Subject: delivery robot for our first winter

Hello,

We are a start-up about to begin parcel rounds in a northern city. We need a sidewalk delivery robot that carries a parcel locker: it drives itself at walking pace, 6 km/h, to a meeting point, and each customer opens one door with a code. Customers are signed up for next winter, so the first robots must be on the street by then. After that we expect to take 30 a year.

The locker needs 26 doors, counting one that holds our user terminal. The smallest spaces must take a C4 envelope lying flat, and at least one must take a parcel of 1,000 x 300 x 180 mm. Payload is 300 kg. Empty, the robot may weigh 320 kg at most, because it rides on our van's lift. It must stay within 2,100 mm long, 2,100 mm high and, driving straight, 1,000 mm wide. It has to turn round in one sweep on a pavement 4 m wide.

It climbs 10% ramps fully loaded and works a six-hour round on one charge, at -20 to 40 °C, in snow, slush and road salt. When someone hits a stop button on dry, level paving it must stand still within 1 m. If the power dies, the brakes must come on by themselves, our staff must still be able to open every compartment, and two people must be able to push the robot away.

We supply the terminal (305 x 212 x 36 mm) and the lidar (103 mm across, 100 mm high), which needs a clear view ahead and to both sides.

A small vehicle-body workshop will build it. They can't wait for dedicated steel moulds or press dies, and two fitters do all the assembly.

Best regards

**Design reasoning**

## What the street asks of it

I budget 250 kg for the empty robot. Adding up the pieces gives about 283 kg, so I use that for the loads. With 300 kg of parcels it is 583 kg, or 1,430 N a wheel on average. The middle of the load lies 180 mm behind the midpoint between the axles, so a rear wheel carries about 1,720 N. For potholes I take three times that, 5.2 kN.

On a 10% ramp the weight pulls back with 583 x 9.81 x 0.0995 = 569 N. Rolling drag at 1.5% adds 86 N, so the wheels must push with 655 N.

## Doors on both sides, above the wheels

Twenty-six doors of useful sizes fill six columns, each 1,130 mm high and 442 mm wide. On one side only, six columns need 2,650 mm, well over the 2,100 mm limit. So three columns face each way and the locker is 1,330 mm long.

A low locker between the wheels would be steadier. But at full lock the tyres leave only 445 mm between them, and about 585 mm if I widen the robot to 1,000 mm. Above the wheels the locker gets 810 mm. I put its floor at 600 mm and accept a high centre of gravity.

A lengthwise wall off the centre gives deep compartments on the right and shallow ones on the left. The right has 20 parcel doors and the terminal's door; the left has one full-height door and four half-height ones. The letter spaces end 240 mm behind their door frame, so nothing slides out of reach.

## Turning round on a pavement

Skid steering is simplest. Turning on the spot on dry paving, at a friction of 0.8, takes roughly 0.8 x 5,720 N x 0.455 m = 2,080 N m. Four wheels at their peak of 120 N m give 4 x 120 / 0.235 x 0.38 = 776 N m, so it can't turn.

Steering the front axle alone gives a circle of about 5.1 m over the bumper corners. Steering both axles brings it to about 3.2 m.

Each axle has a rack with 44 mm of travel either way. The steering arms point inward, so the inner wheel turns 30° and the outer 25°. That is short of ideal, and the tyres scrub in tight turns. More difference would bring arm and tie rod too near a straight line.

I estimate 1,300 N at the rack at full lock, laden and standing, with the brakes lifted so that the tyres roll round their kingpins. The gearmotor gives 36 N m on a pinion of 18 mm pitch radius, 2,000 N; I rate it at 1,800 N. Two bearings carry the pinion, so the gearbox sees torque only. At the 3 kN peak the more loaded one takes about 1.7 kN against a static rating of 4.5 kN.

## A motor at each wheel

One central motor would need jointed shafts to four steered, sprung wheels, through the space that the batteries want. I put a 400 W gearmotor on each upright instead. It gives 2.3 N m x 25, about 50 N m after losses, at 68 rpm. On a 235 mm tyre radius that is 6 km/h. The ramp needs 655 x 0.235 / 4 = 38 N m.

The axle runs in its own two 6205 bearings, so the gearbox carries no weight. The wheel plane lies 11.5 mm outside the outer bearing, which takes 1.26 times the wheel load: 6.5 kN in a pothole, against about 7.8 kN static. That leaves out side force from kerbs and tight turns: it has 235 mm of leverage on bearings 45 mm apart, so each 1 kN can add 5.2 kN. This has to be worked out before release, and may call for larger bearings or a wider spacing.

Each wheel has a spring-applied brake of 120 N m. Together they hold back 4 x 120 / 0.235 = 2,040 N. A quarter turn on each caliper frees a dead robot for pushing, and a switch there blocks the drives meanwhile. On a 10% ramp it would then run away with 569 - 86 = 483 N. All four brakes must therefore close by themselves when the pushers let go of a handle. On packed snow, at a friction of about 0.2, four wheels hold 0.2 x 5,720 = 1,140 N; two alone could slide.

## Springs under a tall load

Equal milled wishbones give 40 mm of travel each way. The springs give 29 N/mm at the wheel, so 300 kg lowers the body by 735 / 29 = 25 mm on average, 15 mm in front and 35 mm at the rear. Screwing up the rear spring seats levels it. Such soft springing would let a tall locker roll, so each axle also has an anti-roll bar that adds 30 N/mm.

## Frame and locker in aluminium

In steel of 2 mm for the frame and 1 mm for the locker, the robot would gain about 65 kg and pass 320 kg. The frame is welded from 40 x 40 x 3 tube in 6061-T6. Its cross members are worst loaded at the damper pins: 2.6 kN x 170 mm / 5,100 mm³ = 87 MPa in a pothole, against roughly 110 MPa for the alloy as welded. Fatigue of the welds under daily jolts isn't in this sum and must be calculated too.

The locker is 5052 sheet, 2 mm for floor, roof and cross walls and 1.5 mm for lengthwise walls, shelves and doors. At 30 robots a year, laser cutting and folding need no special dies. Shelves hang by tabs in slotted walls, so the pieces set their own spacing for the weld. Hubs, axles and carriers are turned; wishbones and uprights are milled.

## A nose without a steel mould

The nose must clear the front wheels, house the electronics and carry sensors at many angles. Injection moulding is out, and laying up glass fibre takes hours for each nose. I vacuum-form ASA over a plug, to a mean wall of 3 mm. The flanks close in by 9.5° toward the front and the ribs are shallow and blended, so that it releases.

The nose is open below, just where the tyres throw slush. The deck therefore runs on into it as a floor. This falls by 20° to pass under the lowest sensors, and foam closes the gap at its edge, all but a drain at the lowest point.

## Locks that open without current

Each parcel door has a bought 12 V latch with an ejector; the full-height door has two. One rod hinges a whole column. Behind the terminal's key-locked door six levers each pull a bar that lifts all the latches of one column. Eight latches need 245 N, which is 37 N at the grip through 6.7:1. The price is that a lever frees the whole column at once.

## Power and cables

At 6 km/h on the flat the drives take 86 N x 1.67 m/s / 0.75 = 190 W, and the 12 V loads about 200 W, so I plan on 400 W. Two packs of 48 V and 30 Ah hold 2,880 Wh; six hours take 2,400 Wh.

The packs slide in from the sides, low down. Controllers, fuses and contactors sit in a sealed bay above them. One hybrid cable runs in a slack loop to each wheel. Either of two stop buttons breaks two separate loops; each loop opens one of two contactors in series and cuts the brakes' supply.

## Building and servicing

The frame is welded and coated first. Steering units, bench-built wheel corners, anti-roll bars, the bay's units and packs follow, then deck, bumpers, covers, nose and wheels. The locker goes on last as one unit with six M8 screws, and then the doors are hung.

Fuses are reached behind the battery hatches, and the bay's units through two lids in the locker's floor. The nose drops 4 mm and draws off forward.

## Check against the brief

- **Doors:** met, 26. Letter spaces are 240 mm deep behind a 353 mm opening. The tall one opens 1,111 x 353 mm and is 222 mm deep behind its frame.
- **Payload, 300 kg:** not shown yet. Frame and wheel bearings pass the static pothole sums, but weld fatigue and side force are open; a loaded pothole run is still to be tested.
- **Empty mass:** met as drawn, at about 283 kg, though 13% over my own budget. One further pack makes it about 300 kg and two about 316 kg, before their mounts, so it must be checked again once the battery is sized.
- **Size:** met, 1,845 long, 1,854 high and 871 mm wide, with the terminal standing out on one side. At full lock a tyre corner swings out to 520 mm from the centre line.
- **Turning in 4 m:** met by calculation, 3.2 m.
- **Speed and ramp:** met, 6 km/h, with 50 N m against 38.
- **Six hours:** met on paper with new packs on clear, level paving, with 17% to spare. Missed once they have aged to 80%, when they hold about 2,300 Wh. Missed in snow and at -20 °C: the spare 480 Wh is 80 W, which a rise in drag from 1.5% to 2.2% uses up, and the pack heaters draw on the same charge. The robot needs more battery, sized by a drag and cold test and with ageing allowed for; each further pack takes 16.5 kg of the 37 kg left, and needs a place still to be found, as both trays are full.
- **Stopping in 1 m:** 1.67² / (2 x 3.5) = 0.4 m, plus 0.17 m for each 0.1 s of delay; to be tested.
- **Power loss:** met for brakes and doors; the brakes close, and every compartment opens by lever or key. Missed for pushing the robot away: the calipers release by hand, but they then stay open, and on a slope that is unsafe without the brake handle. How one handle holds four steered and sprung calipers open, only while it is gripped, has to be worked out. The force to push the robot, with its gearboxes turning along, is to be tested.
- **Heat, slush and salt:** to be tested.
- **Lidar:** met ahead and to the sides, with its window starting 19 mm above the cap, though the cap under it hides low things close beside the robot; the locker's roof hides the ground behind. The tail's ultrasonic sensors watch there, and through the safety board they stop the drives. Missed low down at the sides: the skirts' sensors sit 576 mm up, so a small child there could be run over. Lower ones must watch both sides and stop the drives too; their height, number and place, clear of wheels and battery hatches, have to be worked out. Sides and tail are to be tested with a child-sized dummy.
- **Workshop:** met for tooling, with no dedicated steel moulds or press dies. Assembly hours are not costed. So it isn't shown that two fitters can build 30 a year, or that the first robots will be on the street by next winter; hours and lead times are needed for both.

The weak spot is tipping. With the load spread evenly the centre of gravity is near 0.92 m, so the robot tips at about 0.4 g. Full speed at full lock gives 0.32 g, so the controller must halve the speed in tight turns, which leaves 0.08 g, and heavy parcels belong low down. Parcels high up on one side, on a cross slope, are the worst case; I still have to calculate it and set a loading limit from it.

Still to be drawn into the model that follows:

1. the brake handle,
2. the low side sensors,
3. the larger battery and its place, once its size is known.

The first two hold up any release, the third the release for winter rounds.

design.py (build123d, millimetres) builds the pieces and their assembly, and ends with product, the parts list, where each made piece names the folder of its shop programs. Its other words: bodies: what moves as one, the first standing still; joins: how the copies of a body hold; joints: a tree, each at 0 in the pose drawn; stops: copies that meet at the end of a range; loops: pins that close a linkage; couples: gears, screws, belts and cables; rolls: how it runs on the floor; springs: their two ends; cables: drawn only; order: each copy with the way it comes from, and how far; show: about six seconds of the product at work; along: threaded on before the wire is fixed; carries: the load of its use; yearly: how many are made in a year; spec: the ratings, loads, sizes and flows of such a product; drives: what moves each axis; tools: tool points with their payload; harnesses: wires and cables with their ends, holds and runs, cut to length; tolerances: datums, sizes and fits that matter, by piece. Part 1 of 6:

FILE: design.py
"""Autonomous parcel locker robot: four driven and steered wheels, a 26-door locker and a formed nose.

The nose points to -y, the robot's left side is +x, and y = 0 is the locker's front wall.
"""

from functools import cache
from itertools import accumulate
from math import acos, asin, atan2, cos, degrees, hypot, pi, radians, sin, sqrt, tan

from build123d import *


# Main sizes
DECK_Z, ROOF_Z = 600, 1760
LOCKER_L, LOCKER_HALF = 1330, 405
FRONT_Y, WHEELBASE, TRACK = 30, 910, 760
REAR_Y, MID_Y = FRONT_Y + WHEELBASE, FRONT_Y + WHEELBASE / 2
TYRE_R, TYRE_W = 235, 100
SIDES, HANDS = (1, -1), {"left": 1, "right": -1}

# Fasteners
CLEARANCE = {3: 3.4, 4: 4.5, 5: 5.5, 6: 6.6, 8: 9, 10: 11, 12: 13, 16: 17}
COARSE = {3: 0.5, 4: 0.7, 5: 0.8, 6: 1, 8: 1.25, 10: 1.5, 12: 1.75, 14: 2, 16: 2}
CAP_HEAD = {5: (8.5, 4), 6: (10, 5), 8: (13, 6)}  # diameter, key
BUTTON_HEAD = {3: (5.7, 1.65, 2), 4: (7.6, 2.2, 2.5), 5: (9.5, 2.75, 3)}  # diameter, height, key
CLINCH = {5: (6.4, 8.7)}  # hole, body
WIDE_WASHER = {4: (4.3, 12, 1), 5: (5.3, 15, 1), 8: (8.4, 24, 2), 16: (17, 50, 3)}  # ISO 7093
RIVET_NUT = {5: (7, 10, 1, 12, 5.5), 8: (11, 16, 1.5, 16.5, 8)}  # hole, head, head height, length, thread
STANDOFF_D, STANDOFF_H, BOARD_T = 4.2, 10, 1.6
LOCKED_M4, LOCKED_M5 = "Nylon patch screw M4x8", "Nylon patch screw M5x10"  # short button screws in thin sheet lock themselves

# Formed skin
SKIN = 3  # mean wall after forming
BODY_HALF = 399
BLEND_R, HATCH_BLEND_R, FADE_SLOPE = 19, 8, 12
ARCH_R, ARCH_Z, FLARE_W, FLARE_H = 280, 250, 20, 14
NOSE_LOW, NOSE_TOP, NOSE_BACK = 301, 1626, -1
NOSE_DIP, BROW_FOAM = 4, 6  # the nose slides in low, 4 over the bumper and 2 under the foam, and is then lifted
FLANK_DRAFT, FACE_LEAN, PROW_LEAN, BONNET_FALL, CHEEK_YAW, CHEEK_LEAN = 9.5, 6, 4.5, 19, 42.5, 9
FACE_R, CHEEK_R, PROW_R, BROW_R, BROW_LEAN = 32, 26, 22, 80, 16
COVE_R, COVE_HALF = 12, 296
EYE_X, EYE_W, EYE_H, EYE_BROW, EYE_RIM = 170, 180, 378, 34, 30
GRILLE_INNER, GRILLE_PITCH, GRILLE_TOP, GRILLE_HALF = (17, 31, 31, 66, 66, 66), 66, -153, 112
FLANK_RIBS = [(975, 166), (872, 194), (767, 218), (662, 232), (556, 246)]  # height, length
CHEEK_RIBS = [(28, 58, 132), (27, -49, 110), (21, -146, 86)]  # place on the cheek, length
GRILLE_RISE, RIB_RISE, POCKET_X, POCKET_V, POCKET_DEPTH = 5, 3.5, 198, -617, 5
GRILLE_SLOT, FLANK_RIB_W, FLANK_DENTS, FLANK_SCREW_Y = 32, 36, [(1392, 320), (1108, 44)], -20  # the flank's window runs on below the gauge
PROW_PAD, PAD_RISE, PROW_DENT = (0, 50, 96, 46), 3, (116, -52, 22, 34)  # place and size
CAP_LOW, CAP_STEP, CAP_TOP, CAP_DRAFT = 1632, 1676, 1737, 6
CAP_LIP, CAP_RIB_X, CAP_BEAD = 3, (130, 180, 230, 280), (273, -128)
LIDAR_Y, LIDAR_D, LIDAR_H = -134, 103, 100
SKIRT_LOW, SKIRT_TAIL, SKIRT_TOP = 182, 215, 597
HATCH_W, HATCH_TOP, HATCH_RIB_Z, HATCH_RIB_PITCH, HATCH_RIB, HATCH_OPENING, HATCH_SLOT_Z = 272, 537, 485, 58, 3, 230, 507
SKIRT_RIBS = [(MID_Y + s * dy, z, length) for s in SIDES for dy, z, length in ((175, 511, 56), (157, 434, 20))] + [(1244, 511, 112), (1270, 434, 60), (1284, 357, 32), (1290, 280, 20)]  # place and length

# Suspension. y counts from the axle toward the robot's middle.
KINGPIN_X, ARM_L, ARM_DROOP, WHEEL_TRAVEL = 320, 202, 8.5, 40
UPRIGHT_T, UPRIGHT_HALF, PILOT_D, DRIVE_SCREWS = 24, 91, 62, 33
BALL_D, STUD_RISE, STUD_THREAD, SOCKET_REACH, SHANK_L = 22, 26, 24, 24, 24
STEER_ARM_T, STEER_ARM_IN, STEER_ARM_L, STEER_ARM_SCREW = 8, 22, 98, 26  # at full lock, 30 degrees, arm and tie rod stand at 144 degrees at most
WISHBONE_T, WISHBONE_HALF, WISHBONE_TIP, EYE_AT, PIN_D = 24, 63.7, 22.5, 125, 12
SLEEVE_D, SLEEVE_BORE, BOSS_D, BOSS_HOLE, PIN_WASHERS = 16, 12.2, 22, 22.25, (2.5, 2)  # each pivot pin clamps a steel sleeve, on which the bushes turn
CUP_D, CUP_GRIP, CUP_GROOVE = 30, 0.05, 28.6  # press-in ball joint with a DIN 471 groove
BULKHEAD_Y, BULKHEAD_T = 75, 8  # outer face from the axle
SHIM_T = 2  # each sleeve lies between two shim packs of 0 to 4, chosen to suit its welded fork
ARM_DROP = ARM_L * sin(radians(ARM_DROOP))
PIVOT_X = KINGPIN_X - ARM_L * cos(radians(ARM_DROOP))
BALL_Z = (TYRE_R - UPRIGHT_HALF - STUD_RISE, TYRE_R + UPRIGHT_HALF + STEER_ARM_T + STUD_RISE)
PIVOT_Z = [z + ARM_DROP for z in BALL_Z]
SWING = [ARM_DROOP - degrees(asin((ARM_DROP - lift) / ARM_L)) for lift in (-WHEEL_TRAVEL, WHEEL_TRAVEL)]
DAMPER_TOP = Vector(185, 0, 578)
DAMPER_FEET = [Vector(PIVOT_X, 0, PIVOT_Z[1]) + Vector(EYE_AT, 0, 0).rotate(Axis.Y, ARM_DROOP - a) for a in (0, *SWING)]
DAMPER_L, DAMPER_LONG, DAMPER_SHORT = [(DAMPER_TOP - foot).length for foot in DAMPER_FEET]
SPRING_D, SPRING_WIRE, SPRING_L, SPRING_FREE, SPRING_COILS, SPRING_SEAT = 66, 10, 138, 162, 6.5, 44  # 29 N/mm at the wheel; laden it stands as drawn, empty 25 higher

# Anti-roll bars: they add 30 N/mm at each wheel, so the laden body leans 8 degrees a g
BAR_D, BAR_BEND, BAR_TIP, BAR_FLAT, BEARER_X, BEARER_BAR = 16, 40, 16, 34, 150, (30, 20)
BAR_BUSH, STRAP_T, STRAP_SCREW = 32, 3, 31
LINK_AT, LINK_BALL, LINK_RISE, LINK_THREAD = 164, 16, 19, 20
BAR_AT = Vector(0, 228, 562)
LINK_TOP = Vector(275, 50, 492)
LINK_FOOT = Vector(PIVOT_X, WISHBONE_TIP + LINK_RISE, PIVOT_Z[1]) + Vector(LINK_AT, 0, 0).rotate(Axis.Y, ARM_DROOP)
BAR_HALF, BAR_ARM = LINK_TOP.X - LINK_RISE - 0.2 * BAR_D, hypot(BAR_AT.Y - LINK_TOP.Y, BAR_AT.Z - LINK_TOP.Z)

# Steering
MODULE, PINION_TEETH, RACK_TEETH, RACK_SIDE, RACK_HALF, RACK_TRAVEL, RACK_Y, STOP_T = 2, 18, 19, 20, 96, 44, 103, 2.5
TIE_OUTER = Vector(KINGPIN_X - STEER_ARM_IN, STEER_ARM_L, TYRE_R + UPRIGHT_HALF - STUD_RISE)
TIE_INNER = Vector(RACK_HALF + STOP_T + STUD_RISE, RACK_Y, 325)
JAM_NUT_H, TOE_PLAY, RACK_TAP = 7, 3, 25
TIE_ROD_L = (TIE_OUTER - TIE_INNER).length - 2 * SOCKET_REACH - JAM_NUT_H - TOE_PLAY
RACK_LIFT = MODULE * (PINION_TEETH / 2 - 1) + RACK_SIDE / 2
PINION_Z, PINION_SEAT, PINION_KEY = TIE_INNER.Z - RACK_LIFT, 8.6, (4.97, 25)  # key 5 h9
PINION_KEY_Z = PINION_SEAT + 13
JOURNAL_D, JOURNAL_W, JOURNAL_SEAT, JOURNAL_Z = 25, 9, 42, (4.5, 40)  # two 6905 bearings take the tooth force; the gearhead gives torque only
PINION_FACES, PINION_SHOULDER, PINION_END = (15, 39), 28, JOURNAL_Z[1] + JOURNAL_W
PINION_BORE = [(20, JOURNAL_Z[0]), (20, 9), (14, 9), (14, 37), (20, 37), (20, PINION_END)]
YOKE_L, YOKE_T, YOKE_Y, YOKE_POCKET, YOKE_SCREW = 30, 6, RACK_LIFT + RACK_SIDE / 2 + 0.03, 11, (10, 40)
HOUSING_HALF, HOUSING_LOW, HOUSING_HIGH, HOUSING_T, HOUSING_FLOOR = RACK_HALF - RACK_TRAVEL, -40, 70, 38.1, 12
HOUSING_SCREWS = [(s * 44, v) for s in SIDES for v in (-30, 45)]
DOWEL_D, DOWEL_L, DOWEL_ZONE, DOWELS = 5, 16, 0.02, [(-42, -17), (27, 60)]
STEER_SCREWS, STEER_PILOT = 18.4, 40
COLLAR_D, COLLAR_BORE, COLLAR_L, COLLAR_FLANGE, COLLAR_SCREW, CUFF_L = 40, 30, 15, 4, 28, 10
COVER_T, COVER_SEAT, COVER_RELIEF = 14, PINION_END + 0.1 - HOUSING_T, 38
BOOT_ENDS = (Vector(HOUSING_HALF + COLLAR_L, RACK_Y, TIE_INNER.Z), TIE_INNER + (TIE_OUTER - TIE_INNER).normalized() * (SOCKET_REACH + 42))

# Wheel drive; lengths along the axle count from the upright's inboard face
DRIVE_X = KINGPIN_X - UPRIGHT_T / 2
BEARING_Z, BEARING_W, SPACER_L = 8, 15, 30
HUB_Z = BEARING_Z + 2 * BEARING_W + SPACER_L
CARRIER_OUTSIDE = [(PILOT_D - 1, 4), (PILOT_D - 0.04, 4.5), (PILOT_D - 0.04, UPRIGHT_T), (112, UPRIGHT_T), (112, 32), (68, 32), (68, 79), (66, 80)]
CARRIER_BORE = [(53, 80), (52, 79), (52, BEARING_Z), (46, BEARING_Z), (46, 4)]  # seats of two 6205 bearings and a DIN 3760 seal
CLIP_GROOVE = (55, HUB_Z, HUB_Z + 2.15)  # DIN 472
AXLE_INNER = [(23.5, -38), (24.98, -37), (24.98, 4), (31, 4)]
AXLE_OUTER = [(17.5, 117), (20, 115.5), (20, 102.5), (17.6, 102.5), (17.6, 99.5), (24, 99.5), (25, 98.5), (25, BEARING_Z), (31, BEARING_Z)]
AXLE_KEYS, KEY_W, KEY_FLOOR, KEY_TOP = {"Axle key": (-16, 36), "Hub key": (82.5, 28)}, 8, 8.5, 15.8  # middle and length of the 8 x 7 keys, seats to DIN 6885
HUB_NECK = [(32.5, HUB_Z), (35, HUB_Z + 2.5), (35, 82), (99, 82), (100, 82.5)]
HUB_NOSE = [(42.5, 101), (43.9, 100), (43.9, 92), (100, 92)]
DISC_D, DISC_Z, WHEEL_Z, WHEEL_T = 190, 44, 95, 12
CALIPER_DIP, CALIPER_SCREWS, RELEASE_AT = 15, [(89, 18), (89, -18)], (179, 0, -38)
RIM_R, BEAD_R, BEAD_GRIP, RIM_BORE, RIM_HALF = 180, 165, 3.5, 160, 35  # 13 x 2.75 rim
SPOKES, WHEEL_PCD, TREAD_BLOCKS = 5, 80, 22
WELL_R, WELL_T, VALVE_HOLE = 148, 4, 11.3  # ETRTO valve hole

# Seal and circlip of the wheel bearings
SHAFT_SEAL_D = 35  # shaft diameter
SHAFT_SEAL_OD = 52  # outer diameter, of the housing's bore
SHAFT_SEAL_W = 7  # width
SHAFT_SEAL_DUST = 0  # dust lips: 0 for type A, 1 for type AS
INTERNAL_CIRCLIP_T = 2  # ring thickness
INTERNAL_CIRCLIP_LUG = 6.7  # height of the lugs, across the ring
INTERNAL_CIRCLIP_B = 4.7  # ring's width opposite the gap
INTERNAL_CIRCLIP_HOLE = 2.5  # plier holes
INTERNAL_CIRCLIP_GROOVE = 55  # groove diameter
INTERNAL_CIRCLIP_GAP = 7.6  # gap between the lugs, fitted

# Frame: TIG-welded aluminium
TUBE, TUBE_WALL, FRAME_HALF, DECK_T = 40, 3, 395, 2
RAIL_TOP = DECK_Z - DECK_T
RAIL_Z, RAIL_FRONT, RAIL_REAR = RAIL_TOP - TUBE / 2, FRONT_Y - BULKHEAD_Y + TUBE, LOCKER_L - 5
MEMBER_HALF, AXLE_MEMBER_Y = FRAME_HALF - TUBE, BULKHEAD_Y - TUBE / 2
PIVOT_SLEEVE, DAMPER_SLEEVE = [2 * (BULKHEAD_Y - cheek - SHIM_T) for cheek in (BULKHEAD_T, TUBE)]
KEEL_X, KEEL_Z, KEEL_L = 50, 128, 1150
BAY_HALF, BAY_Z, BAY_T = 182, 380, 2
BAY_MEMBER_Y = BAY_HALF - BAY_T - TUBE / 2
PORT_Z, PORT_OPENING, PORT_COVER, PORT_T, VENT_Z, VENT_D = 69, (176, 90), (226, 138), 3, 156, 12  # the fuses are reached through a port in each end of the bay
PORT_SCREWS = [(x, PORT_Z + s * 57) for x in (-101, -34, 34, 101) for s in SIDES]
THIN_FOAM, THICK_FOAM = 1.5, 3  # squeezed by a third
BAY_LIDS, LID_X, LID_L, LID_LAP, LID_SCREW = {"Front bay lid": (396, 68), "Bay lid": (544, 128)}, -49, 342, 20, 11  # middle and width of each opening
HANGER_Y, HANGER_LOW, TRAY_Z, TRAY_T = 128, 112, 105, 3
GATE_SCREW_Z, SKIRT_SCREW_Y, TAIL_SCREW_X = 145, (15, 1310), (-250, 0, 250)
HATCH_SCREW_Y, HATCH_SCREW_Z, LUG_T = 90, (HATCH_RIB_Z - 3 * HATCH_RIB_PITCH, HATCH_RIB_Z), 10
SIDE_SONAR_Y, SIDE_SONAR_Z, SONAR_WINDOW, RAIL_HOLE = (MID_Y, 1254), RAIL_Z - 2, (48, 24), 20
LOCKER_BOLT_X, BAY_OPENING, DECK_WINDOW_L = 300, 480, 2 * MEMBER_HALF
DECK_WINDOWS = [(40, 50), (205, 200), (538, 152), (753, 174), (REAR_Y, 70), (1065, 100), (1165, 40), (1248, 68)]  # middle and width; they leave lands for sealant under the front wall and round the lock rails' holes, and strips for tie mounts
LOCKER_BOLTS = [(s * LOCKER_BOLT_X, y) for s in SIDES for y in (FRONT_Y + AXLE_MEMBER_Y, MID_Y + BAY_MEMBER_Y, REAR_Y + AXLE_MEMBER_Y)]
GLAND_D, GLAND_X, CABLE_Z, TRUNK_X, TRUNK_Z, RISER_V, PACK_PLUG_X = 32, 50, 450, 95, 520, -70, 328
STRUT, STRUT_X, TAIL_STRUT_Z, BRACKET_T = 30, KEEL_X, 198, 8
NOSE_STRUTS = {"Nose strut": (166, 15), "Nose brace": (RAIL_Z, -31)}  # height at the frame and rise: a knock goes into the keels and the front member
HOOP_X, HOOP_Y, HOOP_TOP, FOOT_T, FOOT_SCREW = 260, FRONT_Y - AXLE_MEMBER_Y, 1630, 8, 40
HOOP_BOLTS = [(s * HOOP_X + k * FOOT_SCREW, HOOP_Y) for s in SIDES for k in SIDES]
CREASE_Y, CREASE_LEG, APRON_FALL, APRON_GAP = -60, 5, 20, 6  # the deck's apron falls so as to pass under the nose's lowest sonars and their plugs
LIP_HALF, LIP_LOW, LIP_SCREW = 212, POCKET_V - 4, (130, POCKET_V + 6)
EDGE_FOAM, EDGE_LAP, EDGE_SQUEEZE, DRAIN_HALF = 6, 22, 2, 60
LAMP_LEAD_U, LAMP_LEAD_D, LAMP_TIES, LEAD_SLOT, LEAD_NOTCH = -52, 5, (-96, -160), 6, 24  # an indicator's lead is tied to the cheek above and below the apron
HEADER_X, HEADER_W, HEADER_TOP, HOOP_BAR_Z = (-255, 130), 86, NOSE_TOP, HOOP_TOP - STRUT / 2  # the headers stand where door frame and spine stiffen the locker's wall
CAP_SCREW_X, CAP_DUCTS = (-190, -58, 58, 190), [(-110, -100), (25, -90), (215, -80)]

# Bumpers
BUMPER_H, BUMPER_D, BUMPER_V, BUMPER_STRAIGHT, BUMPER_R, BUMPER_SWEEP, BUMPER_END, BUMPER_WALL = 50, 30, -726, 230, 400, 13, 78, 3
REAR_BUMPER_L, PLUG_HEAD = 834, 5
FRONT_MOUNT_X, REAR_MOUNT_X, BEAM_HALF = 198, 282, 180
KNEE_Y, KNEE_ANGLE, COVER_SCREW = 1076, 37, (100, SKIRT_TAIL + 24)

# Locker. Doors and lock rails count x inward from the outer face and y from the door's front edge.
WALL_T, PANEL_T, POST_W = 2, 1.5, 22
DOOR_W, DOOR_FRONT, COLUMN_PITCH, DOOR_UNIT, DOOR_UNITS, DOOR_GAP, HINGE_GAP = 412, 19, 442, 66.5, 17, 4.7, 5
COLUMNS = {"front": (7, 2, 2, 2, 4), "rear": (4, 1, 1, 1, 2, 2, 3, 3), "tall": (17,), "half": (8.5, 8.5)}  # door heights from below
LAYOUT = {"right": ("front", "rear", "rear"), "left": ("tall", "half", "half")}
DOOR_NAMES = {1: "Letter door", 2: "Small door", 3: "Medium door", 4: "Large door", 7: "Bulky door", 8.5: "Half door", 17: "Tall door"}
LOCKER_MID = (DECK_Z + ROOF_Z) / 2
DOOR_FIELD, ROOM_H = DOOR_UNITS * DOOR_UNIT, ROOF_Z - DECK_Z - 2 * WALL_T
DOOR_Y = [DOOR_FRONT + k * COLUMN_PITCH for k in range(3)]
COLUMN_SPAN = list(zip([WALL_T] + [y - HINGE_GAP for y in DOOR_Y[1:]], [y - HINGE_GAP - WALL_T for y in DOOR_Y[1:]] + [LOCKER_L - WALL_T]))
DOOR_D, HINGE_AT, ROD_D, SHELF_IN, SPINE_X, RIM_H = 22, (10, 10), 6, 31, 150, 12.5
DOOR_DROP, GASKET_T, GASKET_LAP = 0.5, 10, 7  # a door lies on its lower ear, and its rim squeezes the foam by a quarter
HINGE_BAR, STILE, STILE_Y, HINGE_STILE_Y, STILES = (15, 25), 20, 388, 45, {7: "Bulky stile", 8.5: "Half stile", 17: "Tall stile"}
HINGE_BLOCK_T, HINGE_BLOCK_L, DOOR_BUSH_L = 6, 34, 8
DOOR_BUSH_HOLE = ROD_D + 2.3  # a bush passes freely through the door's rim, and is seated in its reamed block
LETTER_DEEP, TAB_W, BACK_TABS = SHELF_IN + 240, 16, (100, 320)  # a letter compartment takes C4 lying across
DOOR_SWING, STAY_AT, STAY_W, STAY_T, STAY_PIN, STAY_HEAD = 100, Vector(12, 100), 8, 1.5, (7, 3), (7, 28)  # the skin would meet its post at 112 degrees
STAY_SEAT, STAY_SLOT, STAY_BRACKET = Vector(SHELF_IN + PANEL_T, STAY_AT.Y), (STAY_AT.Y - 9, STAY_AT.Y + 6.5), (46, 36)
STAY_REACH = STAY_SEAT - HINGE_AT - (STAY_AT - HINGE_AT).rotate(Axis.Z, DOOR_SWING)
STAY_NUT_Z = -DOOR_GAP / 2 - DOOR_DROP - PANEL_T  # from the shelf above the door
STAY_Z = STAY_NUT_Z - 2 - STAY_PIN[1] + STAY_T / 2 + 0.05
FRAME_IN, OPENING_Y, LINTEL, DRAIN_X, DRAIN_Y = SHELF_IN - PANEL_T, (34, 387), 12, 393, (45, 395)
STRIKER_T, STRIKER_PAD, STRIKER_SCREWS = 3, 4, [(11.5, s * 10) for s in SIDES]
TONGUE_Y, LATCH_T, LATCH_SCREWS = DOOR_W - PANEL_T - STRIKER_PAD - STRIKER_T / 2, 14, [(71, -14), (89, 19)]
LATCH_X, BOLT_X, BOLT_PIN_Z, BOLT_LIFT = (36, 101), 46.4, 13.5, 5.5
RAIL_WEB, RAIL_IN, RAIL_DEEP, RAIL_SCREW, TAB_T = TONGUE_Y - LATCH_T / 2, SHELF_IN + 0.2, 157, (120, DOOR_FIELD / 2 - 14), 4
SHELF_EAR, SHELF_NOTCH, ROD_L, ROD_LEAD = 26, RAIL_WEB - 5, ROOM_H - 4, 1.5
RELEASE_T, RELEASE_LIFT, GUIDE_H, GUIDES, CABLE_STOP, CABLE_RISE, CABLE_EYE = 2, 6, LATCH_T + 0.2, [(42.5, -515), (42.5, 402)], (62, 420), 18, 380
LEVER_AT, LEVER_PITCH, LEVER_Z, RELEASE_DUCT_Y = (-178, 200), 32, 40, 300
LEVER_ARM, LEVER_L, LEVER_OUT = 18, 120, 14  # 37 N at the grip pull 245 N, and the lever has 14 of cable to give
TERMINAL_Y, TERMINAL_W, TERMINAL_H, TERMINAL_D, TERMINAL_SCREWS, KEY_LOCK = 194, 305, 212, 36, (100, 50), (377, -96)
LOCK_L, CAM_T, CAM_W, CAM_REACH, CAM_SQUARE, LOCK_STILE = 42, 5, 16, 26, 8, 30
LOCK_Z = (DOOR_FIELD - COLUMNS["front"][-1] * DOOR_UNIT) / 2 - DOOR_DROP + KEY_LOCK[1]
KEEPER_T, KEEPER_WINDOW, KEEPER_SCREWS = 5, (LOCK_L - 0.2, LOCK_L + CAM_T + 1, -9, 24), [(58, -18), (58, 28)]  # heights from the lock
SWITCH_FACE = KEEPER_WINDOW[1] + 0.5  # close to the stainless cam, which the keeper stops short of it when the door is pushed
SWITCH_X, SWITCH_SCREWS = (SWITCH_FACE, SWITCH_FACE + 48), (SWITCH_FACE + 23, SWITCH_FACE + 34)
BEACON_Y, AERIAL_Y, GNSS_AT = 1230, 1050, (352, 95)
DUCT_Z, DUCT_X, DUCT_Y = ROOF_Z - 26, (-197, 0, 187), 110  # cable holes under the roof
REAR_CAMERA_Z = 1700

# What the covers carry
PANEL_HOLE, GROMMET_HOLE, SONAR_D, SONAR_SCREW = 16.5, 32, 16, 15
KEYED_HOLE, STUD_FLATS, PEG_D, PEG_AT = 16.2, 14, 3, 12.5  # what is twisted in use has flats on its stud, or a peg beside it
RANGE_W, RANGE_H, RANGE_SCREWS, RANGE_TILT, RANGE_AT = 96, 56, (41, 21), 12, [(-24, 362), (96, 389)]
GAUGE_W, GAUGE_H, GAUGE_SCREWS = 124, 60, (54, 22)
HEADLIGHT_D, HEADLIGHT_STALK, SURFACE_SCREW = 104, 58, 26
STEREO_W, STEREO_H, STEREO_D, STEREO_Y, STEREO_Z, STEREO_SCREW, LIDAR_SCREW = 178, 28, 32, -171, 1652, 15, 17
WINDOW_LAP, TAPE_T, MAST_T, MAST_HALF, PLUG_HOLE = 18, 1, 3, 70, 12

# Electrics
PACK_L, PACK_W, PACK_H, PACK_SCREW, EAR_T = 310, 222, 190, 70, 3
PACK_SOCKET_X, PACK_BOSS = 190, 40
WALL_PORT = (40, 1560)
RESISTOR_Y, RESISTOR_SCREW = 1180, 95
BOARD_SIZE = {"Power board": (150, 210), "Safety board": (160, 130), "Nose board": (200, 110), "Lock board": (160, 90)}
BOARD_INSET = 6
FUSE_PEG, FUSE_AT = 2.4, [(32, 22), (32, -22), (-55, -51), (-20, -51), (15, -51), (-55, 51), (18, 51)]  # ATO holders of the power board
BOARD_RESTS = {"Power board": [(48, 0), (-38, -66), (0, -66), (-45, 22), (5, 76)], "Safety board": [(-56, -22), (15, -38), (5, 44)], "Nose board": [(2, 31), (0, -30)]}  # posts under fuses and plugs
CAN, SERIAL, LINK = "GND CANH CANL", "GND RS_A RS_B", "RUN PRE GND BUS PILOT VETO SOCKET"
BOARD_PLUGS = {  # kind, place, nets from pin 1; stop loops and lamps have housings that fit nowhere else
    "Power board": {
        "J1": ("XT90", (58, 22), "GND PACK1"), "J2": ("XT90", (58, -22), "GND PACK2"), "J3": ("XT90 angled", (-55, 0), "DRIVE +48V"),
        "J4": ("XT60", (-55, -80), "GND FRONT48"), "J5": ("XT60", (-20, -80), "GND REAR48"), "J6": ("XT30", (15, -80), "GND AUX48"), "J7": ("XT30", (-32, 90), "GND CHARGE"),
        "J8": ("JST XH 7", (45, 92), LINK), "J9": ("JST XH 2", (-10, 92), "PILOT GND")},
    "Safety board": {
        "J1": ("XT60", (-58, -52), "GND VIN"), "J2": ("XT30", (-66, -8), "GND +12V"), "J3": ("Micro-Fit 2x3", (8, -53), "CANH CANL LOOP_A STOP_A LOOP_B STOP_B"),
        "J4": ("JST VH 4", (45, -53), "STOP_A COIL_A STOP_B COIL_B"), "J5": ("Micro-Fit 2x4", (-20, -53), f"RUN {CAN} STOP_A HALF_SET"), "J6": ("Micro-Fit 2x4", (66, 32), f"RUN {CAN} HALF_SET SET"),
        "J7": ("JST XH 6", (58, 56), "SAFE12 LOOP_A SAFE12 LOOP_B"), "J8": ("JST XH 5", (38, 56), "SAFE12 TAIL SAFE12 TAIL"), "J9": ("JST XH 7", (62, 0), LINK),
        **{f"J{k + 10}": ("JST XH 4", (16 * k - 28, 56), f"SENSE12_{k} GND RS_A{k} RS_B{k}") for k in range(4)},
        "J14": ("JST PH 4", (66, 15), "BMS12 " + CAN), "J15": ("JST PH 4", (48, 15), "BMS12 " + CAN)},
    "Nose board": {
        "J1": ("XT30", (-78, -44), "GND +12V"), "J2": ("Micro-Fit 2x3", (-52, -43), "CANH CANL LOOP_A STOP_A LOOP_B STOP_B"), "J3": ("JST XH 6", (-22, -45), "LOOP_A STOP_A LOOP_B STOP_B"),
        "J4": ("JST XH 4", (87, 24), "SENSE12 " + SERIAL), "J5": ("JST XH 4", (-87, 24), "SENSE12 " + SERIAL), "J6": ("JST XH 4", (87, -24), "SENSE12 " + SERIAL), "J7": ("JST XH 4", (-87, -24), "SENSE12 " + SERIAL),
        "J8": ("JST XH 5", (87, 0), "LAMP12 BEAM_L LAMP12 TURN_L"), "J9": ("JST XH 5", (-87, 0), "LAMP12 BEAM_R LAMP12 TURN_R"),
        "J10": ("Micro-Fit 2x2", (76, 44), "EYE12 " + CAN), "J11": ("Micro-Fit 2x2", (-76, 44), "EYE12 " + CAN),
        "J12": ("Micro-Fit 2x2", (-50, 44), "PC12 " + CAN), "J13": ("JST XH 2", (54, 46), "NET12 GND"), "J14": ("Micro-Fit 2x2", (30, 44), "LOCK12 " + CAN)},
    "Lock board": {
        "J1": ("Micro-Fit 2x2", (-56, -33), "LOCK12 " + CAN), **{f"J{k + 2}": ("JST XH 4", (58 - 19 * k, 35), "LATCH12 " + SERIAL) for k in range(6)},
        "J8": ("JST XH 4", (56, -34), "AUX12 " + CAN), "J9": ("JST XH 2", (-56, 35), "AUX12 BEACON"), "J10": ("JST XH 3", (68, 0), "AUX12 GND DOOR")},
}
UNIT_SIZE = {"Motor controller": (240, 100, 92), "Contactor": (48, 52, 58), "Converter": (140, 75, 40), "Brake resistor": (2 * RESISTOR_SCREW - 20, 130, 45),
             "Computer": (190, 130, 66), "Router": (110, 90, 36), "Speaker": (70, 70, 36)}
UNIT_EARS = {"Motor controller": (10, 36), "Computer": (-45, 45), "Brake resistor": (-STRUT_X, STRUT_X)}
SOCKET_SIZE = {"JST XH 2": (7.5, 5.9, 5), "JST XH 3": (10, 5.9, 5), "JST XH 4": (12.5, 5.9, 5), "Micro-Fit 2x2": (7.1, 7.1, 6), "Micro-Fit 2x4": (13.1, 7.1, 6), "XT30": (10.4, 5.4, 6), "XT60": (15.7, 8.4, 2), "RJ45": (13.7, 13.2, 2), "USB-A": (13, 6, 12),
               "USB-C": (9, 3.4, 6.5), "M23 6": (23, 2), "M23 14": (23, 2), "M17 9": (17, 2), "M12 8": (12, 2), "M8 3": (8, 2), "M8 4": (8, 2), "SMA": (6.4, 4), "ferrule": (5, 10)}  # mouth and depth to the contacts

# Wiring
MOUNT_SIDE, MOUNT_H, TIE_PITCH, POST_TIES, LATCH_LANE = 19, 4.5, 150, (1500, 1350, 1200), 122
PAIR_CABLE_D = {(2, 0.14): 3.5, (2, 0.25): 4.2, (4, 0.14): 3.9, (4, 0.25): 4.8, (4, 0.5): 5.7, (6, 0.25): 5.6}  # by cores and mm2

CUT_LENGTHS = {  # free lengths from station to station; like harnesses share an entry, and the nose's leads let it be drawn forward to unplug them
    "drive": [415, 305], "steering": [290], "front left brake": [110], "rear right brake": [110], "brake": [165, 150],
    "left pack": [145, 115, 215, 165, 220, 295], "right pack": [255, 220, 145, 150, 115, 310], "converter feed": [220, 165, 165], "12 V feed": [185], "board link": [210, 225, 115],
    "contactor loop": [53, 97, 230], "contactor link": [90], "contactor coils": [115, 215, 140],
    "front drive supply": [280], "rear drive supply": [375], "front drive bus": [360], "rear drive bus": [260], "left side sonar": [220, 240, 220, 190], "right side sonar": [210, 185],
    "nose trunk": [205, 140, 195, 470, 150, 180, 95, 145], "charge lead": [165, 190, 170, 49, 505, 265, 445],
    "rear loom": [125, 130, 295, 145, 135, 95, 505, 210, 250, 175, 180, 350, 200, 240, 140, 325],
    "tail sonar link": [215, 195], "sonar link": [140, 215], "door switch": [265, 190, 135, 95, 130],
    "computer supply": [165], "router supply": [210], "speaker lead": [135], "network lead": [115, 135],
    "stereo camera": [330, 155, 155, 220], "lidar": [380, 155, 155, 215], "GNSS feed": [270, 155, 155, 200], "GNSS aerial": [175],
    "face camera": [455], "depth camera": [470], "front stop": [570, 130], "eye": [450, 140], "lamps": [460, 180, 300, 65, 150],
    "upper sensors": [440, 130, 105, 135, 160, 305], "left lower sensors": [420, 130, 260, 135, 255], "right lower sensors": [420, 130, 260, 135, 195],
    "locker trunk": [715, 145, 155], "LTE aerial": [130, 315, 415, 900], "rear camera": [150, 200, 335, 430, 825, 235], "beacon": [265, 480, 420, 185], "terminal": [85, 270, 110],
    "right rail A": [310, 175, 95, 155, 130], "right rail B": [310, 460, 175, 130], "right rail C": [310, 460, 460, 180, 130],
    "left rail A": [300, 310, 160, 100, 155, 80], "left rail B": [290, 295, 450, 175, 95, 155, 80], "left rail C": [285, 280, 460, 460, 185, 95, 155, 75],
}


LOW = (Align.CENTER, Align.CENTER, Align.MIN)
HIGH = (Align.CENTER, Align.CENTER, Align.MAX)
X, Y, Z = Vector(1, 0, 0), Vector(0, 1, 0), Vector(0, 0, 1)


# Features that many pieces use
def seat(at, z=Z, x=None):
    return Plane(at, x_dir=x, z_dir=z).location


def spot(place, *local):
    return (place * Pos(*local)).position


def heading(place, way=Z):
    return spot(place, *way) - place.position


def block(x0, x1, y0, y1, z0, z1):
    return Solid.make_box(abs(x1 - x0), abs(y1 - y0), abs(z1 - z0), Plane((min(x0, x1), min(y0, y1), min(z0, z1))))


def turned(*profile):
    """A body of revolution about z from (diameter, z) corners."""
    with BuildPart() as body:
        with BuildSketch(Plane.XZ):
            Polygon(*[(d / 2, z) for d, z in profile], align=None)
        revolve(axis=Axis.Z)
    return body.part


def ring(bore, d, length):
    return turned((bore, 0), (d, 0), (d, length), (bore, length))


def flange(at, out, up, length, height, t, angle=90):
    """A bend of inner radius t with its flange. at: middle of the outer corner; at 90 degrees the web ends 2 t short of it."""
    a, back = radians(angle), 2 * t * tan(radians(angle / 2))
    centre, spoke, leg = Vector(-back, 2 * t), Vector(sin(a), -cos(a)), Vector(cos(a), sin(a)) * (height - back)
    with BuildPart() as fold:
        with BuildSketch(Plane(at, x_dir=out, z_dir=out.cross(up))):
            with BuildLine():
                for r in (t, 2 * t):
                    CenterArc(centre, r, -90, angle)
                Line((-back, 0), (-back, t))
                Polyline(centre + spoke * t, centre + spoke * t + leg, centre + spoke * 2 * t + leg, centre + spoke * 2 * t)
            make_face()
        extrude(amount=length / 2, both=True)
    return fold.part


def bores(places, d, depth, above=0, mode=Mode.SUBTRACT):
    """Drills into the piece being built, down the z axis of each place."""
    with Locations(*[(p if isinstance(p, Location) else Pos(*p)) * Pos(0, 0, above) for p in places]):
        Cylinder(d / 2, depth + above, align=HIGH, mode=mode)


def blind_taps(taps, spare=3):
    """Tapped holes (mouth, way in, size, depth) in the piece being built; the drill goes deeper by spare."""
    for at, way, d, depth in taps:
        core = round(d - COARSE[d] + 0.01, 1)
        with Locations(seat(at, way)):
            add(turned((0, 0), (d, 0), (d, depth), (core, depth), (core, depth + spare), (0, depth + spare + 0.3 * core)), mode=Mode.SUBTRACT)


def corners(x, y, z=0):
    return [(i * x, j * y, z) for i in SIDES for j in SIDES]


def box_tube(w, h, wall, length, plane=Plane.XY):
    with BuildPart() as tube:
        with BuildSketch(plane):
            Rectangle(w, h)
            Rectangle(w - 2 * wall, h - 2 * wall, mode=Mode.SUBTRACT)
        extrude(amount=length / 2, both=True)
    return tube.part


# Standard parts
def socket_screw(profile, top, key):
    with BuildPart() as screw:
        add(turned(*profile))
        with BuildSketch(Plane.XY.offset(top)):
            RegularPolygon(key / 2, 6, major_radius=False)
        extrude(amount=-0.55 * top, mode=Mode.SUBTRACT)
    return screw.part


def make_cap_screw(d, length):
    head, key = CAP_HEAD[d]
    return socket_screw([(0, -length), (d, -length), (d, 0), (head, 0), (head, 0.9 * d), (head - 0.2 * d, d), (0, d)], d, key)


def make_button_screw(d, length):
    head, top, key = BUTTON_HEAD[d]
    return socket_screw([(0, -length), (d, -length), (d, 0), (head, 0), (head, 0.2 * top), (0.8 * head, 0.65 * top), (0.45 * head, top), (0, top)], top, key)


def make_set_screw(d, length):
    with BuildPart() as screw:
        Cylinder(d / 2, length, align=HIGH)
        with BuildSketch():
            RegularPolygon(d / 4, 6, major_radius=False)
        extrude(amount=-0.6 * d, mode=Mode.SUBTRACT)
    return screw.part


def make_stay_screw():
    d, length = STAY_PIN
    with BuildPart() as screw:
        add(turned((0, -7), (5, -7), (5, 0), (d, 0), (d, length), (11, length), (11, length + 2.7), (0, length + 2.7)))
        add(block(-6, 6, -0.6, 0.6, length + 1.4, length + 3), mode=Mode.SUBTRACT)
    return screw.part


def make_shoulder_screw(d, length):
    thread, end = d - 2, -length - d - 4
    return socket_screw([(0, end), (thread, end), (thread, -length), (d - 0.6, -length), (d - 0.04, 0.5 - length), (d - 0.04, 0), (d + 6, 0), (d + 6, d - 3), (0, d - 3)], d - 3, d / 2)


def make_nut(d, flats, height, collar=0):
    with BuildPart() as nut:
        with BuildSketch():
            RegularPolygon(flats / 2, 6, major_radius=False)
        extrude(amount=height)
        Cylinder(0.45 * flats, height + collar, align=LOW)
        Hole(d / 2)
    return nut.part


def make_clinch_nut(d):
    shank, body = CLINCH[d]
    return turned((d, -0.9), (shank, -0.9), (shank, 0), (body, 0), (body, 2), (d, 2))


def make_rivet_nut(d):
    body, head, rise, length, thread = RIVET_NUT[d]
    return turned((d, -length), (body, -length), (body, 0), (head, 0), (head, rise), (d + 0.6, rise), (d + 0.6, thread - length), (d, thread - length))


def make_flanged_bush(bore, rim, length):
    return turned((bore + 0.06, 1 - length), (bore + 1.4, 1 - length), (bore + 2, 1.5 - length), (bore + 2, 0), (rim, 0), (rim, 1), (bore + 0.06, 1))


def make_outer_race(seal, bore, d, w):
    return turned((seal, 1), (bore, 1), (bore, 0), (d, 0), (d, w), (bore, w), (bore, w - 1), (seal, w - 1))


def make_key(w, length, height=None):
    with BuildPart() as key:
        with BuildSketch():
            SlotOverall(length, w)
        extrude(amount=height or w)
    return key.part


# The formed skin
def facet(origin, yaw, lean):
    """A face of the nose: it looks forward, turned by yaw toward +x and leaning back by lean; its y runs up the face."""
    a, b = radians(yaw), radians(lean)
    return Plane(origin, x_dir=(cos(a), sin(a), 0), z_dir=(sin(a) * cos(b), -cos(a) * cos(b), sin(b)))


FACE = facet((0, -210, 1142), 0, FACE_LEAN)  # from the eyes' lower edge
BROW = facet(FACE.from_local_coords((0, 448)), 0, BROW_LEAN)
PROW = facet((0, -405, 990), 0, PROW_LEAN)  # from the bonnet's front edge
BONNET = facet(PROW.origin, 0, 90 - BONNET_FALL)
CHEEK = {s: facet((s * 261, -377, 597), s * CHEEK_YAW, CHEEK_LEAN) for s in SIDES}  # from the sonar
FLANK = {s: facet((s * BODY_HALF, 0, 0), s * (90 - FLANK_DRAFT), 0) for s in SIDES}
SKIRT = Plane((BODY_HALF, 0, 0), x_dir=(0, 1, 0), z_dir=(1, 0, 0))


def relief(plane, outline, rise, inset, slope=45, blend=BLEND_R):
    """A formed rib (rise > 0) or dent (rise < 0) with blended edges, on the surface that lies inset under the skin."""
    way, height = (1 if rise > 0 else -1), abs(rise) + 0.1
    slope = min(slope, degrees(acos(1 - height / (2 * blend))) - 3)
    root, crown, half = blend + way * (inset - SKIN), blend - way * (inset - SKIN), tan(radians(slope / 2))
    spread = height / tan(radians(slope)) - way * inset * half
    with BuildPart() as form:
        for grow, amount, taper in ((spread, height, 90 - slope), (spread + root * half + 0.3, -1, 0)):
            with BuildSketch():
                add(outline)
                offset(amount=grow)
            extrude(amount=amount, taper=taper)
        fillet(form.faces().filter_by(Axis.Z).sort_by(Axis.Z)[1].inner_wires()[0].edges(), root)
        fillet(form.faces().filter_by(Axis.Z).sort_by(Axis.Z)[-1].edges(), crown)
        if way < 0:
            mirror(about=Plane.XY, mode=Mode.REPLACE)
    return plane.offset(-way * 0.1 - inset) * form.part


def pad(plane, at, w, h, r, rise, inset, slope=45, blend=BLEND_R):
    with BuildSketch() as flat, Locations(at):
        RectangleRounded(w, h, r)
    return relief(plane, flat.face(), rise, inset, slope, blend)


def flare(plane, along, inset):
    """The raised disc whose rim is left as a wheel arch's lip."""
    with BuildSketch() as flat, Locations(Pos(along, ARCH_Z) * Rot(0, 0, -90)):
        Circle(ARCH_R + FLARE_W)
    return relief(plane, flat.face(), FLARE_H, inset)


def eye_outline(side, grow=0, r=5):
    """An eye on the face: arched at the top, lower at its outer edge, with a round outer foot."""
    inner, outer, top = side * (EYE_X - EYE_W / 2 - grow), side * (EYE_X + EYE_W / 2 + grow), EYE_H + grow
    with BuildSketch() as eye:
        with BuildLine():
            Polyline((inner, top - EYE_BROW / 2), (inner, -grow), (outer, -grow), (outer, top - EYE_BROW))
            ThreePointArc((outer, top - EYE_BROW), (side * (EYE_X - 15), top), (inner, top - EYE_BROW / 2))
        make_face()
        corners = eye.vertices().sort_by_distance((outer, -grow, 0))
        fillet(corners[1:], r)
        fillet(eye.vertices().sort_by_distance((outer, -grow, 0))[0], 42 + grow)
    face = eye.face()
    return face if face.normal_at().Z > 0 else -face


def cove(inset):
    """The blend between bonnet and face; it runs out toward the corners."""
    face, bonnet = FACE.offset(-inset - 0.05), BONNET.offset(-inset - 0.05)
    corner, half = Axis(bonnet.origin, bonnet.y_dir).intersect(face), radians(face.z_dir.get_angle(bonnet.z_dir) / 2)
    out, r = (face.z_dir + bonnet.z_dir).normalized(), COVE_R + inset
    with BuildPart() as blend:
        for x, sunk in ((-COVE_HALF - 20, 5), (-COVE_HALF, 0), (COVE_HALF, 0), (COVE_HALF + 20, 5)):
            p, flat = corner - out * sunk, lambda v: (v.Y, v.Z)
            a, b = p + face.y_dir * r * tan(half), p - bonnet.y_dir * r * tan(half)
            with BuildSketch(Plane.YZ.offset(x)):
                with BuildLine():
                    ThreePointArc(flat(a), flat(p + out * r * (1 / cos(half) - 1)), flat(b))
                    Polyline(flat(a), flat(p - out * 5), flat(b))
                make_face()
        loft(ruled=True)
    return blend.part


@cache
def nose_form(inset):
    """The nose as a solid, inset under its outer skin, running past its trim lines."""
    stock = block(-450, 450, -500, 20, NOSE_LOW - 60, NOSE_TOP + 40)
    with BuildPart() as cab:
        add(stock)
        for plane in (FACE, BROW, *FLANK.values()):
            split(bisect_by=plane.offset(-inset), keep=Keep.BOTTOM)
        fillet(cab.edges().sort_by_distance(BROW.origin)[0], BROW_R - inset)
        fillet([e for e in cab.edges() if e.center().Y < 0 and NOSE_LOW < e.center().Z < NOSE_TOP + 30], FACE_R - inset)
    with BuildPart() as prow:
        add(block(-450, 450, -500, -120, NOSE_LOW - 60, 1200))
        for plane in (PROW, BONNET, *CHEEK.values(), *FLANK.values()):
            split(bisect_by=plane.offset(-inset), keep=Keep.BOTTOM)
        fillet([e for e in prow.edges() if e.center().Y < -121 and NOSE_LOW < e.center().Z < 900], CHEEK_R - inset)
        fillet([e for e in prow.edges() if e.center().Y < -121 and e.center().Z > 900], PROW_R - inset)
    cheek, flank = CHEEK[1], FLANK[1]
    ribs = [flare(flank, FRONT_Y, inset) & stock, relief(FACE, eye_outline(1, EYE_RIM, 40), 3, inset), pad(cheek, (17, -236), 58, 48, 12, RIB_RISE, inset)]
    ribs.append(pad(cheek, (14, -299), 50, 18, 8, RIB_RISE, inset))  # bead along the lower edge
    ribs += [pad(cheek, (u, v), length, 36, 16, RIB_RISE, inset) for u, v, length in CHEEK_RIBS]
    for z, length in FLANK_RIBS:  # they fade out toward the rear, for draft
        start = 150 if z < DECK_Z else 30
        ramp = flank * Pos(-start, z, -4.2) * Rot(0, degrees(3.6 / (length - start + 22)), 0)
        ribs.append(pad(Plane(ramp), ((start - length) / 2, 0), length - start, FLANK_RIB_W, 14, 4, inset, FADE_SLOPE))
    dents = [pad(cheek, (28, 240), 134, 78, 10, -3, inset), pad(PROW, (POCKET_X, POCKET_V), 20, 46, 9, -POCKET_DEPTH, inset),
             pad(PROW, PROW_DENT[:2], *PROW_DENT[2:], 6, -3, inset)]
    dents += [pad(Plane(flank * Pos(-40, z, 0.5) * Rot(0, 1.8, 0)), (-42, 0), 84, height, 10, -3, inset, FADE_SLOPE) for z, height in FLANK_DENTS]
    dents += [pad(PROW.offset(GRILLE_RISE), ((inner + GRILLE_HALF) / 2, GRILLE_TOP - row * GRILLE_PITCH), GRILLE_HALF - inner, GRILLE_SLOT, 6, -4.5, inset) for row, inner in enumerate(GRILLE_INNER)]
    with BuildPart() as nose:
        add([cab.part, prow.part, cove(inset)])
        add([pad(PROW, (0, -332), 268, 440, 26, GRILLE_RISE, inset), *ribs, *[rib.mirror(Plane.YZ) for rib in ribs]])
        add([pad(plane, (PROW_PAD[0], way * PROW_PAD[1]), *PROW_PAD[2:], 8, PAD_RISE, inset) for plane, way in ((PROW, -1), (BONNET, 1))])
        add(dents + [dent.mirror(Plane.YZ) for dent in dents], mode=Mode.SUBTRACT)
    return nose.part


def cap_plan(half, corner_y, bow_y, r, less):
    with BuildSketch() as plan:
        with BuildLine():
            Polyline((half - less, corner_y + less), (half - less, 60), (less - half, 60), (less - half, corner_y + less))
            ThreePointArc((less - half, corner_y + less), (0, bow_y + less), (half - less, corner_y + less))
        make_face()
        for s in SIDES:
            split(bisect_by=FLANK[s].offset(half - BODY_HALF - less - 12), keep=Keep.BOTTOM)
        fillet(plan.vertices().filter_by(lambda v: v.Y < -50), r - less)
    return plan.sketch


def cap_tier(half, corner_y, bow_y, r, z0, z1, edge, inset):
    """One drafted tier of the cap; its plan is given at z0."""
    with BuildPart() as tier:
        for z in (z0 - 20, z1 - inset):
            with BuildSketch(Plane.XY.offset(z)):
                add(cap_plan(half, corner_y, bow_y, r, inset + (z - z0) * tan(radians(CAP_DRAFT))))
        loft(ruled=True)
        fillet(tier.faces().sort_by(Axis.Z)[-1].edges().filter_by(lambda e: e.center().Y < 59), edge - inset)
    return tier.part


CAP_BAND = (BODY_HALF + 18, -146, -200, 34)
CAP_RIM = [size + way * CAP_LIP for size, way in zip(CAP_BAND, (1, -1, -1, 1))]


@cache
def cap_form(inset):
    with BuildPart() as boss:
        with Locations((0, LIDAR_Y, CAP_STEP - 10)):
            Cone(LIDAR_D / 2 + 4 - inset, LIDAR_D / 2 - inset, CAP_TOP + 10 - CAP_STEP - inset, rotation=(0, 0, 90), align=LOW)
        fillet(boss.edges().sort_by(Axis.Z)[-1], 5 - inset)
    with BuildPart() as cap:
        add(cap_tier(*CAP_BAND, CAP_LOW, CAP_STEP, 7, inset))
        add(cap_tier(BODY_HALF - 40, -118, -166, 45, CAP_STEP, CAP_TOP, 16, inset))
        add([boss.part, cap_tier(*CAP_RIM, CAP_LOW, CAP_LOW + 5, 4, inset)])
        add([pad(Plane.XY.offset(CAP_TOP), (s * x, -52), 20, 64, 9, 2, inset) for s in SIDES for x in CAP_RIB_X])
        with Locations(*[Pos(s * CAP_BEAD[0], CAP_BEAD[1], CAP_STEP) * Rot(-CAP_DRAFT, 0, 0) * Pos(0, 0, 38 - 0.3 * inset) * Rot(0, 0, 90) for s in SIDES]):
            Cylinder(12 - inset, 50, align=HIGH)
            Cone(12 - inset, 6 - inset, 9, align=LOW)
    return cap.part

@cache
def skirt_form(inset):
    with BuildPart() as skirt:
        add(block(BODY_HALF - 20, BODY_HALF - inset, -330, LOCKER_L + 30, -110, SKIRT_TOP + 30))
        add([flare(SKIRT, y, inset) for y in (FRONT_Y, REAR_Y)])
        add([pad(SKIRT, (y, z), length, 26, 8, HATCH_RIB, inset, blend=HATCH_BLEND_R) for y, z, length in SKIRT_RIBS])
    return skirt.part


@cache
def hatch_form(inset):
    """x across, y up from the ground, z outward from the hatch's outer face."""
    with BuildPart() as hatch:
        add(block(-HATCH_W / 2 - 20, HATCH_W / 2 + 20, SKIRT_LOW - 20, HATCH_TOP + 20, -8, -inset))
        add(pad(Plane.XY, (0, 362), 14, 304, 6.5, 5, inset, blend=HATCH_BLEND_R))
        for s in SIDES:
            add([pad(Plane.XY, (s * 66, HATCH_RIB_Z - k * HATCH_RIB_PITCH), 84, 26, 8, HATCH_RIB, inset, blend=HATCH_BLEND_R) for k in range(5)])
            add(pad(Plane.XY, (s * 68, 204), 76, 14, 6.5, 6, inset, blend=HATCH_BLEND_R))
    return hatch.part


# Suspension
def make_wishbone():
    """Pivot along y through the origin; the ball joint is pressed into the eye at the tip."""
    with BuildPart() as arm:
        with BuildSketch() as plan:
            half = [(-14, WISHBONE_HALF), (18, WISHBONE_HALF), (106, WISHBONE_TIP), (ARM_L, WISHBONE_TIP)]
            Polygon(*[(x, -y) for x, y in half], *half[::-1], align=None)
            fillet(plan.vertices().filter_by(lambda v: 0 < v.X < ARM_L - 1), 20)
            with Locations((ARM_L, 0)):
                Circle(WISHBONE_TIP)
                Circle(CUP_D / 2, mode=Mode.SUBTRACT)
        extrude(amount=WISHBONE_T / 2, both=True)
        with BuildSketch() as window:
            half = [(18, 46), (96, 10), (EYE_AT + 18, 10)]
            Polygon(*[(x, -y) for x, y in half], *half[::-1], align=None)
            fillet(window.vertices(), 6)
        extrude(amount=WISHBONE_T, both=True, mode=Mode.SUBTRACT)
        bores([seat((0, WISHBONE_HALF, 0), Y)], SLEEVE_D + 2, 2 * WISHBONE_HALF)
        bores([seat((x, WISHBONE_TIP, 0), Y) for x in (EYE_AT, LINK_AT)], 10, 2 * WISHBONE_TIP)
    return arm.part


def make_wishbone_joint():
    """The stud leaves toward +z; the wheel's load presses the flange onto the wishbone."""
    half, d = WISHBONE_T / 2, CUP_D + CUP_GRIP
    with BuildPart() as cup:
        add(turned((0, -half - 4), (CUP_GROOVE, -half - 4), (CUP_D - 0.1, -half - 3), (CUP_D - 0.1, -half - 1.7), (CUP_GROOVE, -half - 1.7), (CUP_GROOVE, -half), (d, -half), (d, half),
                   (CUP_D + 6, half), (CUP_D + 6, half + 2), (CUP_D - 1, half + 2), (20, 5.5), (0, 5.5)))
        Sphere(BALL_D / 2 + 0.03, mode=Mode.SUBTRACT)
    return cup.part


def make_joint_circlip():
    with BuildPart() as clip:
        with BuildSketch():
            with Locations((0.7, 0)):
                Circle(CUP_GROOVE / 2 + 2.8)
            with Locations((-CUP_GROOVE / 2 - 1.5, 0)):
                RectangleRounded(7, 13, 2)
            Circle(CUP_GROOVE / 2, mode=Mode.SUBTRACT)
            Rectangle(CUP_D, 3, align=(Align.MAX, Align.CENTER), mode=Mode.SUBTRACT)
            with Locations(*[(-CUP_GROOVE / 2 - 2.3, s * 4) for s in SIDES]):
                Circle(1, mode=Mode.SUBTRACT)
        extrude(amount=1.5)
    return clip.part


def sleeve(length):
    return turned((SLEEVE_BORE, 0), (SLEEVE_D - 0.6, 0), (SLEEVE_D, 0.6), (SLEEVE_D, length - 0.6), (SLEEVE_D - 0.6, length), (SLEEVE_BORE, length))


def make_pivot_sleeve():
    return sleeve(PIVOT_SLEEVE)


def make_damper_sleeve():
    return sleeve(DAMPER_SLEEVE)


def make_anti_roll_bar():
    """Along x, with both arms toward +y; their ends are forged flat."""
    end, neck = BAR_ARM + BAR_TIP, BAR_ARM + BAR_TIP - BAR_FLAT - 1.2 * BAR_D
    with BuildPart() as bar:
        with BuildLine() as path:
            FilletPolyline((BAR_HALF, neck), (BAR_HALF, 0), (-BAR_HALF, 0), (-BAR_HALF, neck), radius=BAR_BEND)
        across = lambda s, y: Plane((s * BAR_HALF, y, 0), x_dir=X, z_dir=Y)
        with BuildSketch(across(1, neck)):
            Circle(BAR_D / 2)
        sweep(path=path.wire())
        for s in SIDES:
            with BuildSketch(across(s, neck)):
                Circle(BAR_D / 2)
            with BuildSketch(across(s, end - BAR_FLAT)) as flat:
                Rectangle(0.4 * BAR_D, 1.96 * BAR_D)
            loft(ruled=True)
            extrude(flat.sketch, BAR_FLAT)
            bores([seat((s * BAR_HALF, BAR_ARM, 0), X)], 10.2, BAR_D, BAR_D)
    return bar.part


def make_bar_bush():
    """One of two halves, which grip the bar along x; their lips hold them in strap and bearer."""
    with BuildPart() as bush:
        with BuildSketch(Plane.YZ):
            RectangleRounded(BAR_BUSH, BAR_BUSH, STRAP_T)
        extrude(amount=BEARER_BAR[0] / 2, both=True)
        with BuildSketch(*[Plane.YZ.offset(s * (BEARER_BAR[0] + STRAP_T) / 2) for s in SIDES]):
            RectangleRounded(BAR_BUSH + 2 * STRAP_T, BAR_BUSH + 2 * STRAP_T, 2 * STRAP_T)
        extrude(amount=STRAP_T / 2, both=True)
        bores([seat((0, 0, 0), X)], BAR_D - 0.3, BAR_BUSH, BAR_BUSH)
        split(bisect_by=Plane.XY)
    return bush.part


def make_bar_strap():
    """z = 0 lies on the bearer."""
    t, w, half = STRAP_T, BEARER_BAR[0], BAR_BUSH / 2
    with BuildPart() as strap:
        add(block(-w / 2, w / 2, t - half, half - t, BAR_BUSH, BAR_BUSH + t))
        for s in SIDES:
            add([flange((0, s * (half + t), BAR_BUSH + t), Y * s, -Z, w, BAR_BUSH - t, t), flange((0, s * half, 0), -Z, Y * s, w, STRAP_SCREW + 10 - half, t)])
        bores([(0, s * STRAP_SCREW, t) for s in SIDES], CLEARANCE[8], t)
    return strap.part


def make_drop_link():
    """z from the lower ball, whose stud lies along y; the upper one's lies along x."""
    length = (LINK_TOP - LINK_FOOT).length
    with BuildPart() as link:
        Cylinder(4.5, length, align=LOW)
        with Locations(seat((0, 0, 0), Y), seat((0, 0, length), X)):
            Cylinder(12, 10)
            Sphere(LINK_BALL / 2 + 0.03, mode=Mode.SUBTRACT)
    return link.part


def caliper_holes():
    return [Vector(p).rotate(Axis.Z, 180 + CALIPER_DIP) for p in CALIPER_SCREWS]


def make_upright():
    """y up, z outward. One piece serves all corners: the caliper leads on the left and trails on the right."""
    with BuildPart() as upright:
        with BuildSketch() as plan:
            half = [(16, -UPRIGHT_HALF), (47, -47), (47, 47), (37, UPRIGHT_HALF)]
            ear = [Vector(102, s * 31).rotate(Axis.Z, 180 + CALIPER_DIP) for s in (-1, 1)]
            mirrored = [(-x, y) for x, y in half[::-1]]
            Polygon(*half, *mirrored[:2], *ear, *mirrored[2:], align=None)
            fillet(plan.vertices().filter_by(lambda v: abs(v.Y) < UPRIGHT_HALF - 1), 9)
            Circle(PILOT_D / 2, mode=Mode.SUBTRACT)
            with Locations(*corners(DRIVE_SCREWS, DRIVE_SCREWS), *caliper_holes()):
                Circle(CLEARANCE[8] / 2, mode=Mode.SUBTRACT)
        extrude(amount=UPRIGHT_T / 2, both=True)
        blind_taps(upright_taps(), 5)
    return upright.part


def upright_taps():
    return [((0, s * UPRIGHT_HALF, 0), Y * -s, 12, STUD_THREAD + 3) for s in SIDES] + [((s * STEER_ARM_SCREW, UPRIGHT_HALF, 0), -Y, 8, 20) for s in SIDES]


def make_steering_arm():
    tip = (-STEER_ARM_IN, STEER_ARM_L)
    with BuildPart() as arm:
        with BuildSketch() as plan:
            Polygon((-14, -39), (14, -39), (14, 40), (tip[0] + 12, tip[1] + 15), (tip[0] - 15, tip[1] + 15), (tip[0] - 15, tip[1] - 8), (-17, 18), align=None)
            fillet(plan.vertices(), 10)
            with Locations((0, 0), tip):
                Circle(6.1, mode=Mode.SUBTRACT)
            with GridLocations(1, 2 * STEER_ARM_SCREW, 1, 2):
                Circle(CLEARANCE[8] / 2, mode=Mode.SUBTRACT)
        extrude(amount=STEER_ARM_T / 2, both=True)
    return arm.part


def make_ball_stud(ball=BALL_D, rise=STUD_RISE, d=12, thread=STUD_THREAD, flats=17, collar=7):
    with BuildPart() as stud:
        Sphere(ball / 2)
        Cylinder(0.236 * ball, rise, align=LOW)
        with BuildSketch(Plane.XY.offset(rise)):
            RegularPolygon(flats / 2, 6, major_radius=False)
        extrude(amount=-collar)
        with Locations((0, 0, rise)):
            Cylinder(d / 2, thread, align=LOW)
    return stud.part


def ball_socket(shank):
    with BuildPart() as socket:
        add(turned((0, -15), (24, -15), (30, -11), (30, 3), (26, 5.5), (0, 5.5)))
        with Locations(seat((0, 0, 0), shank)):
            add(turned((0, 0), (10, 0), (10, 10), (19, 17), (19, SOCKET_REACH), (14, SOCKET_REACH), (14, SOCKET_REACH + SHANK_L), (0, SOCKET_REACH + SHANK_L)))
        Sphere(BALL_D / 2 + 0.03, mode=Mode.SUBTRACT)
    return socket.part
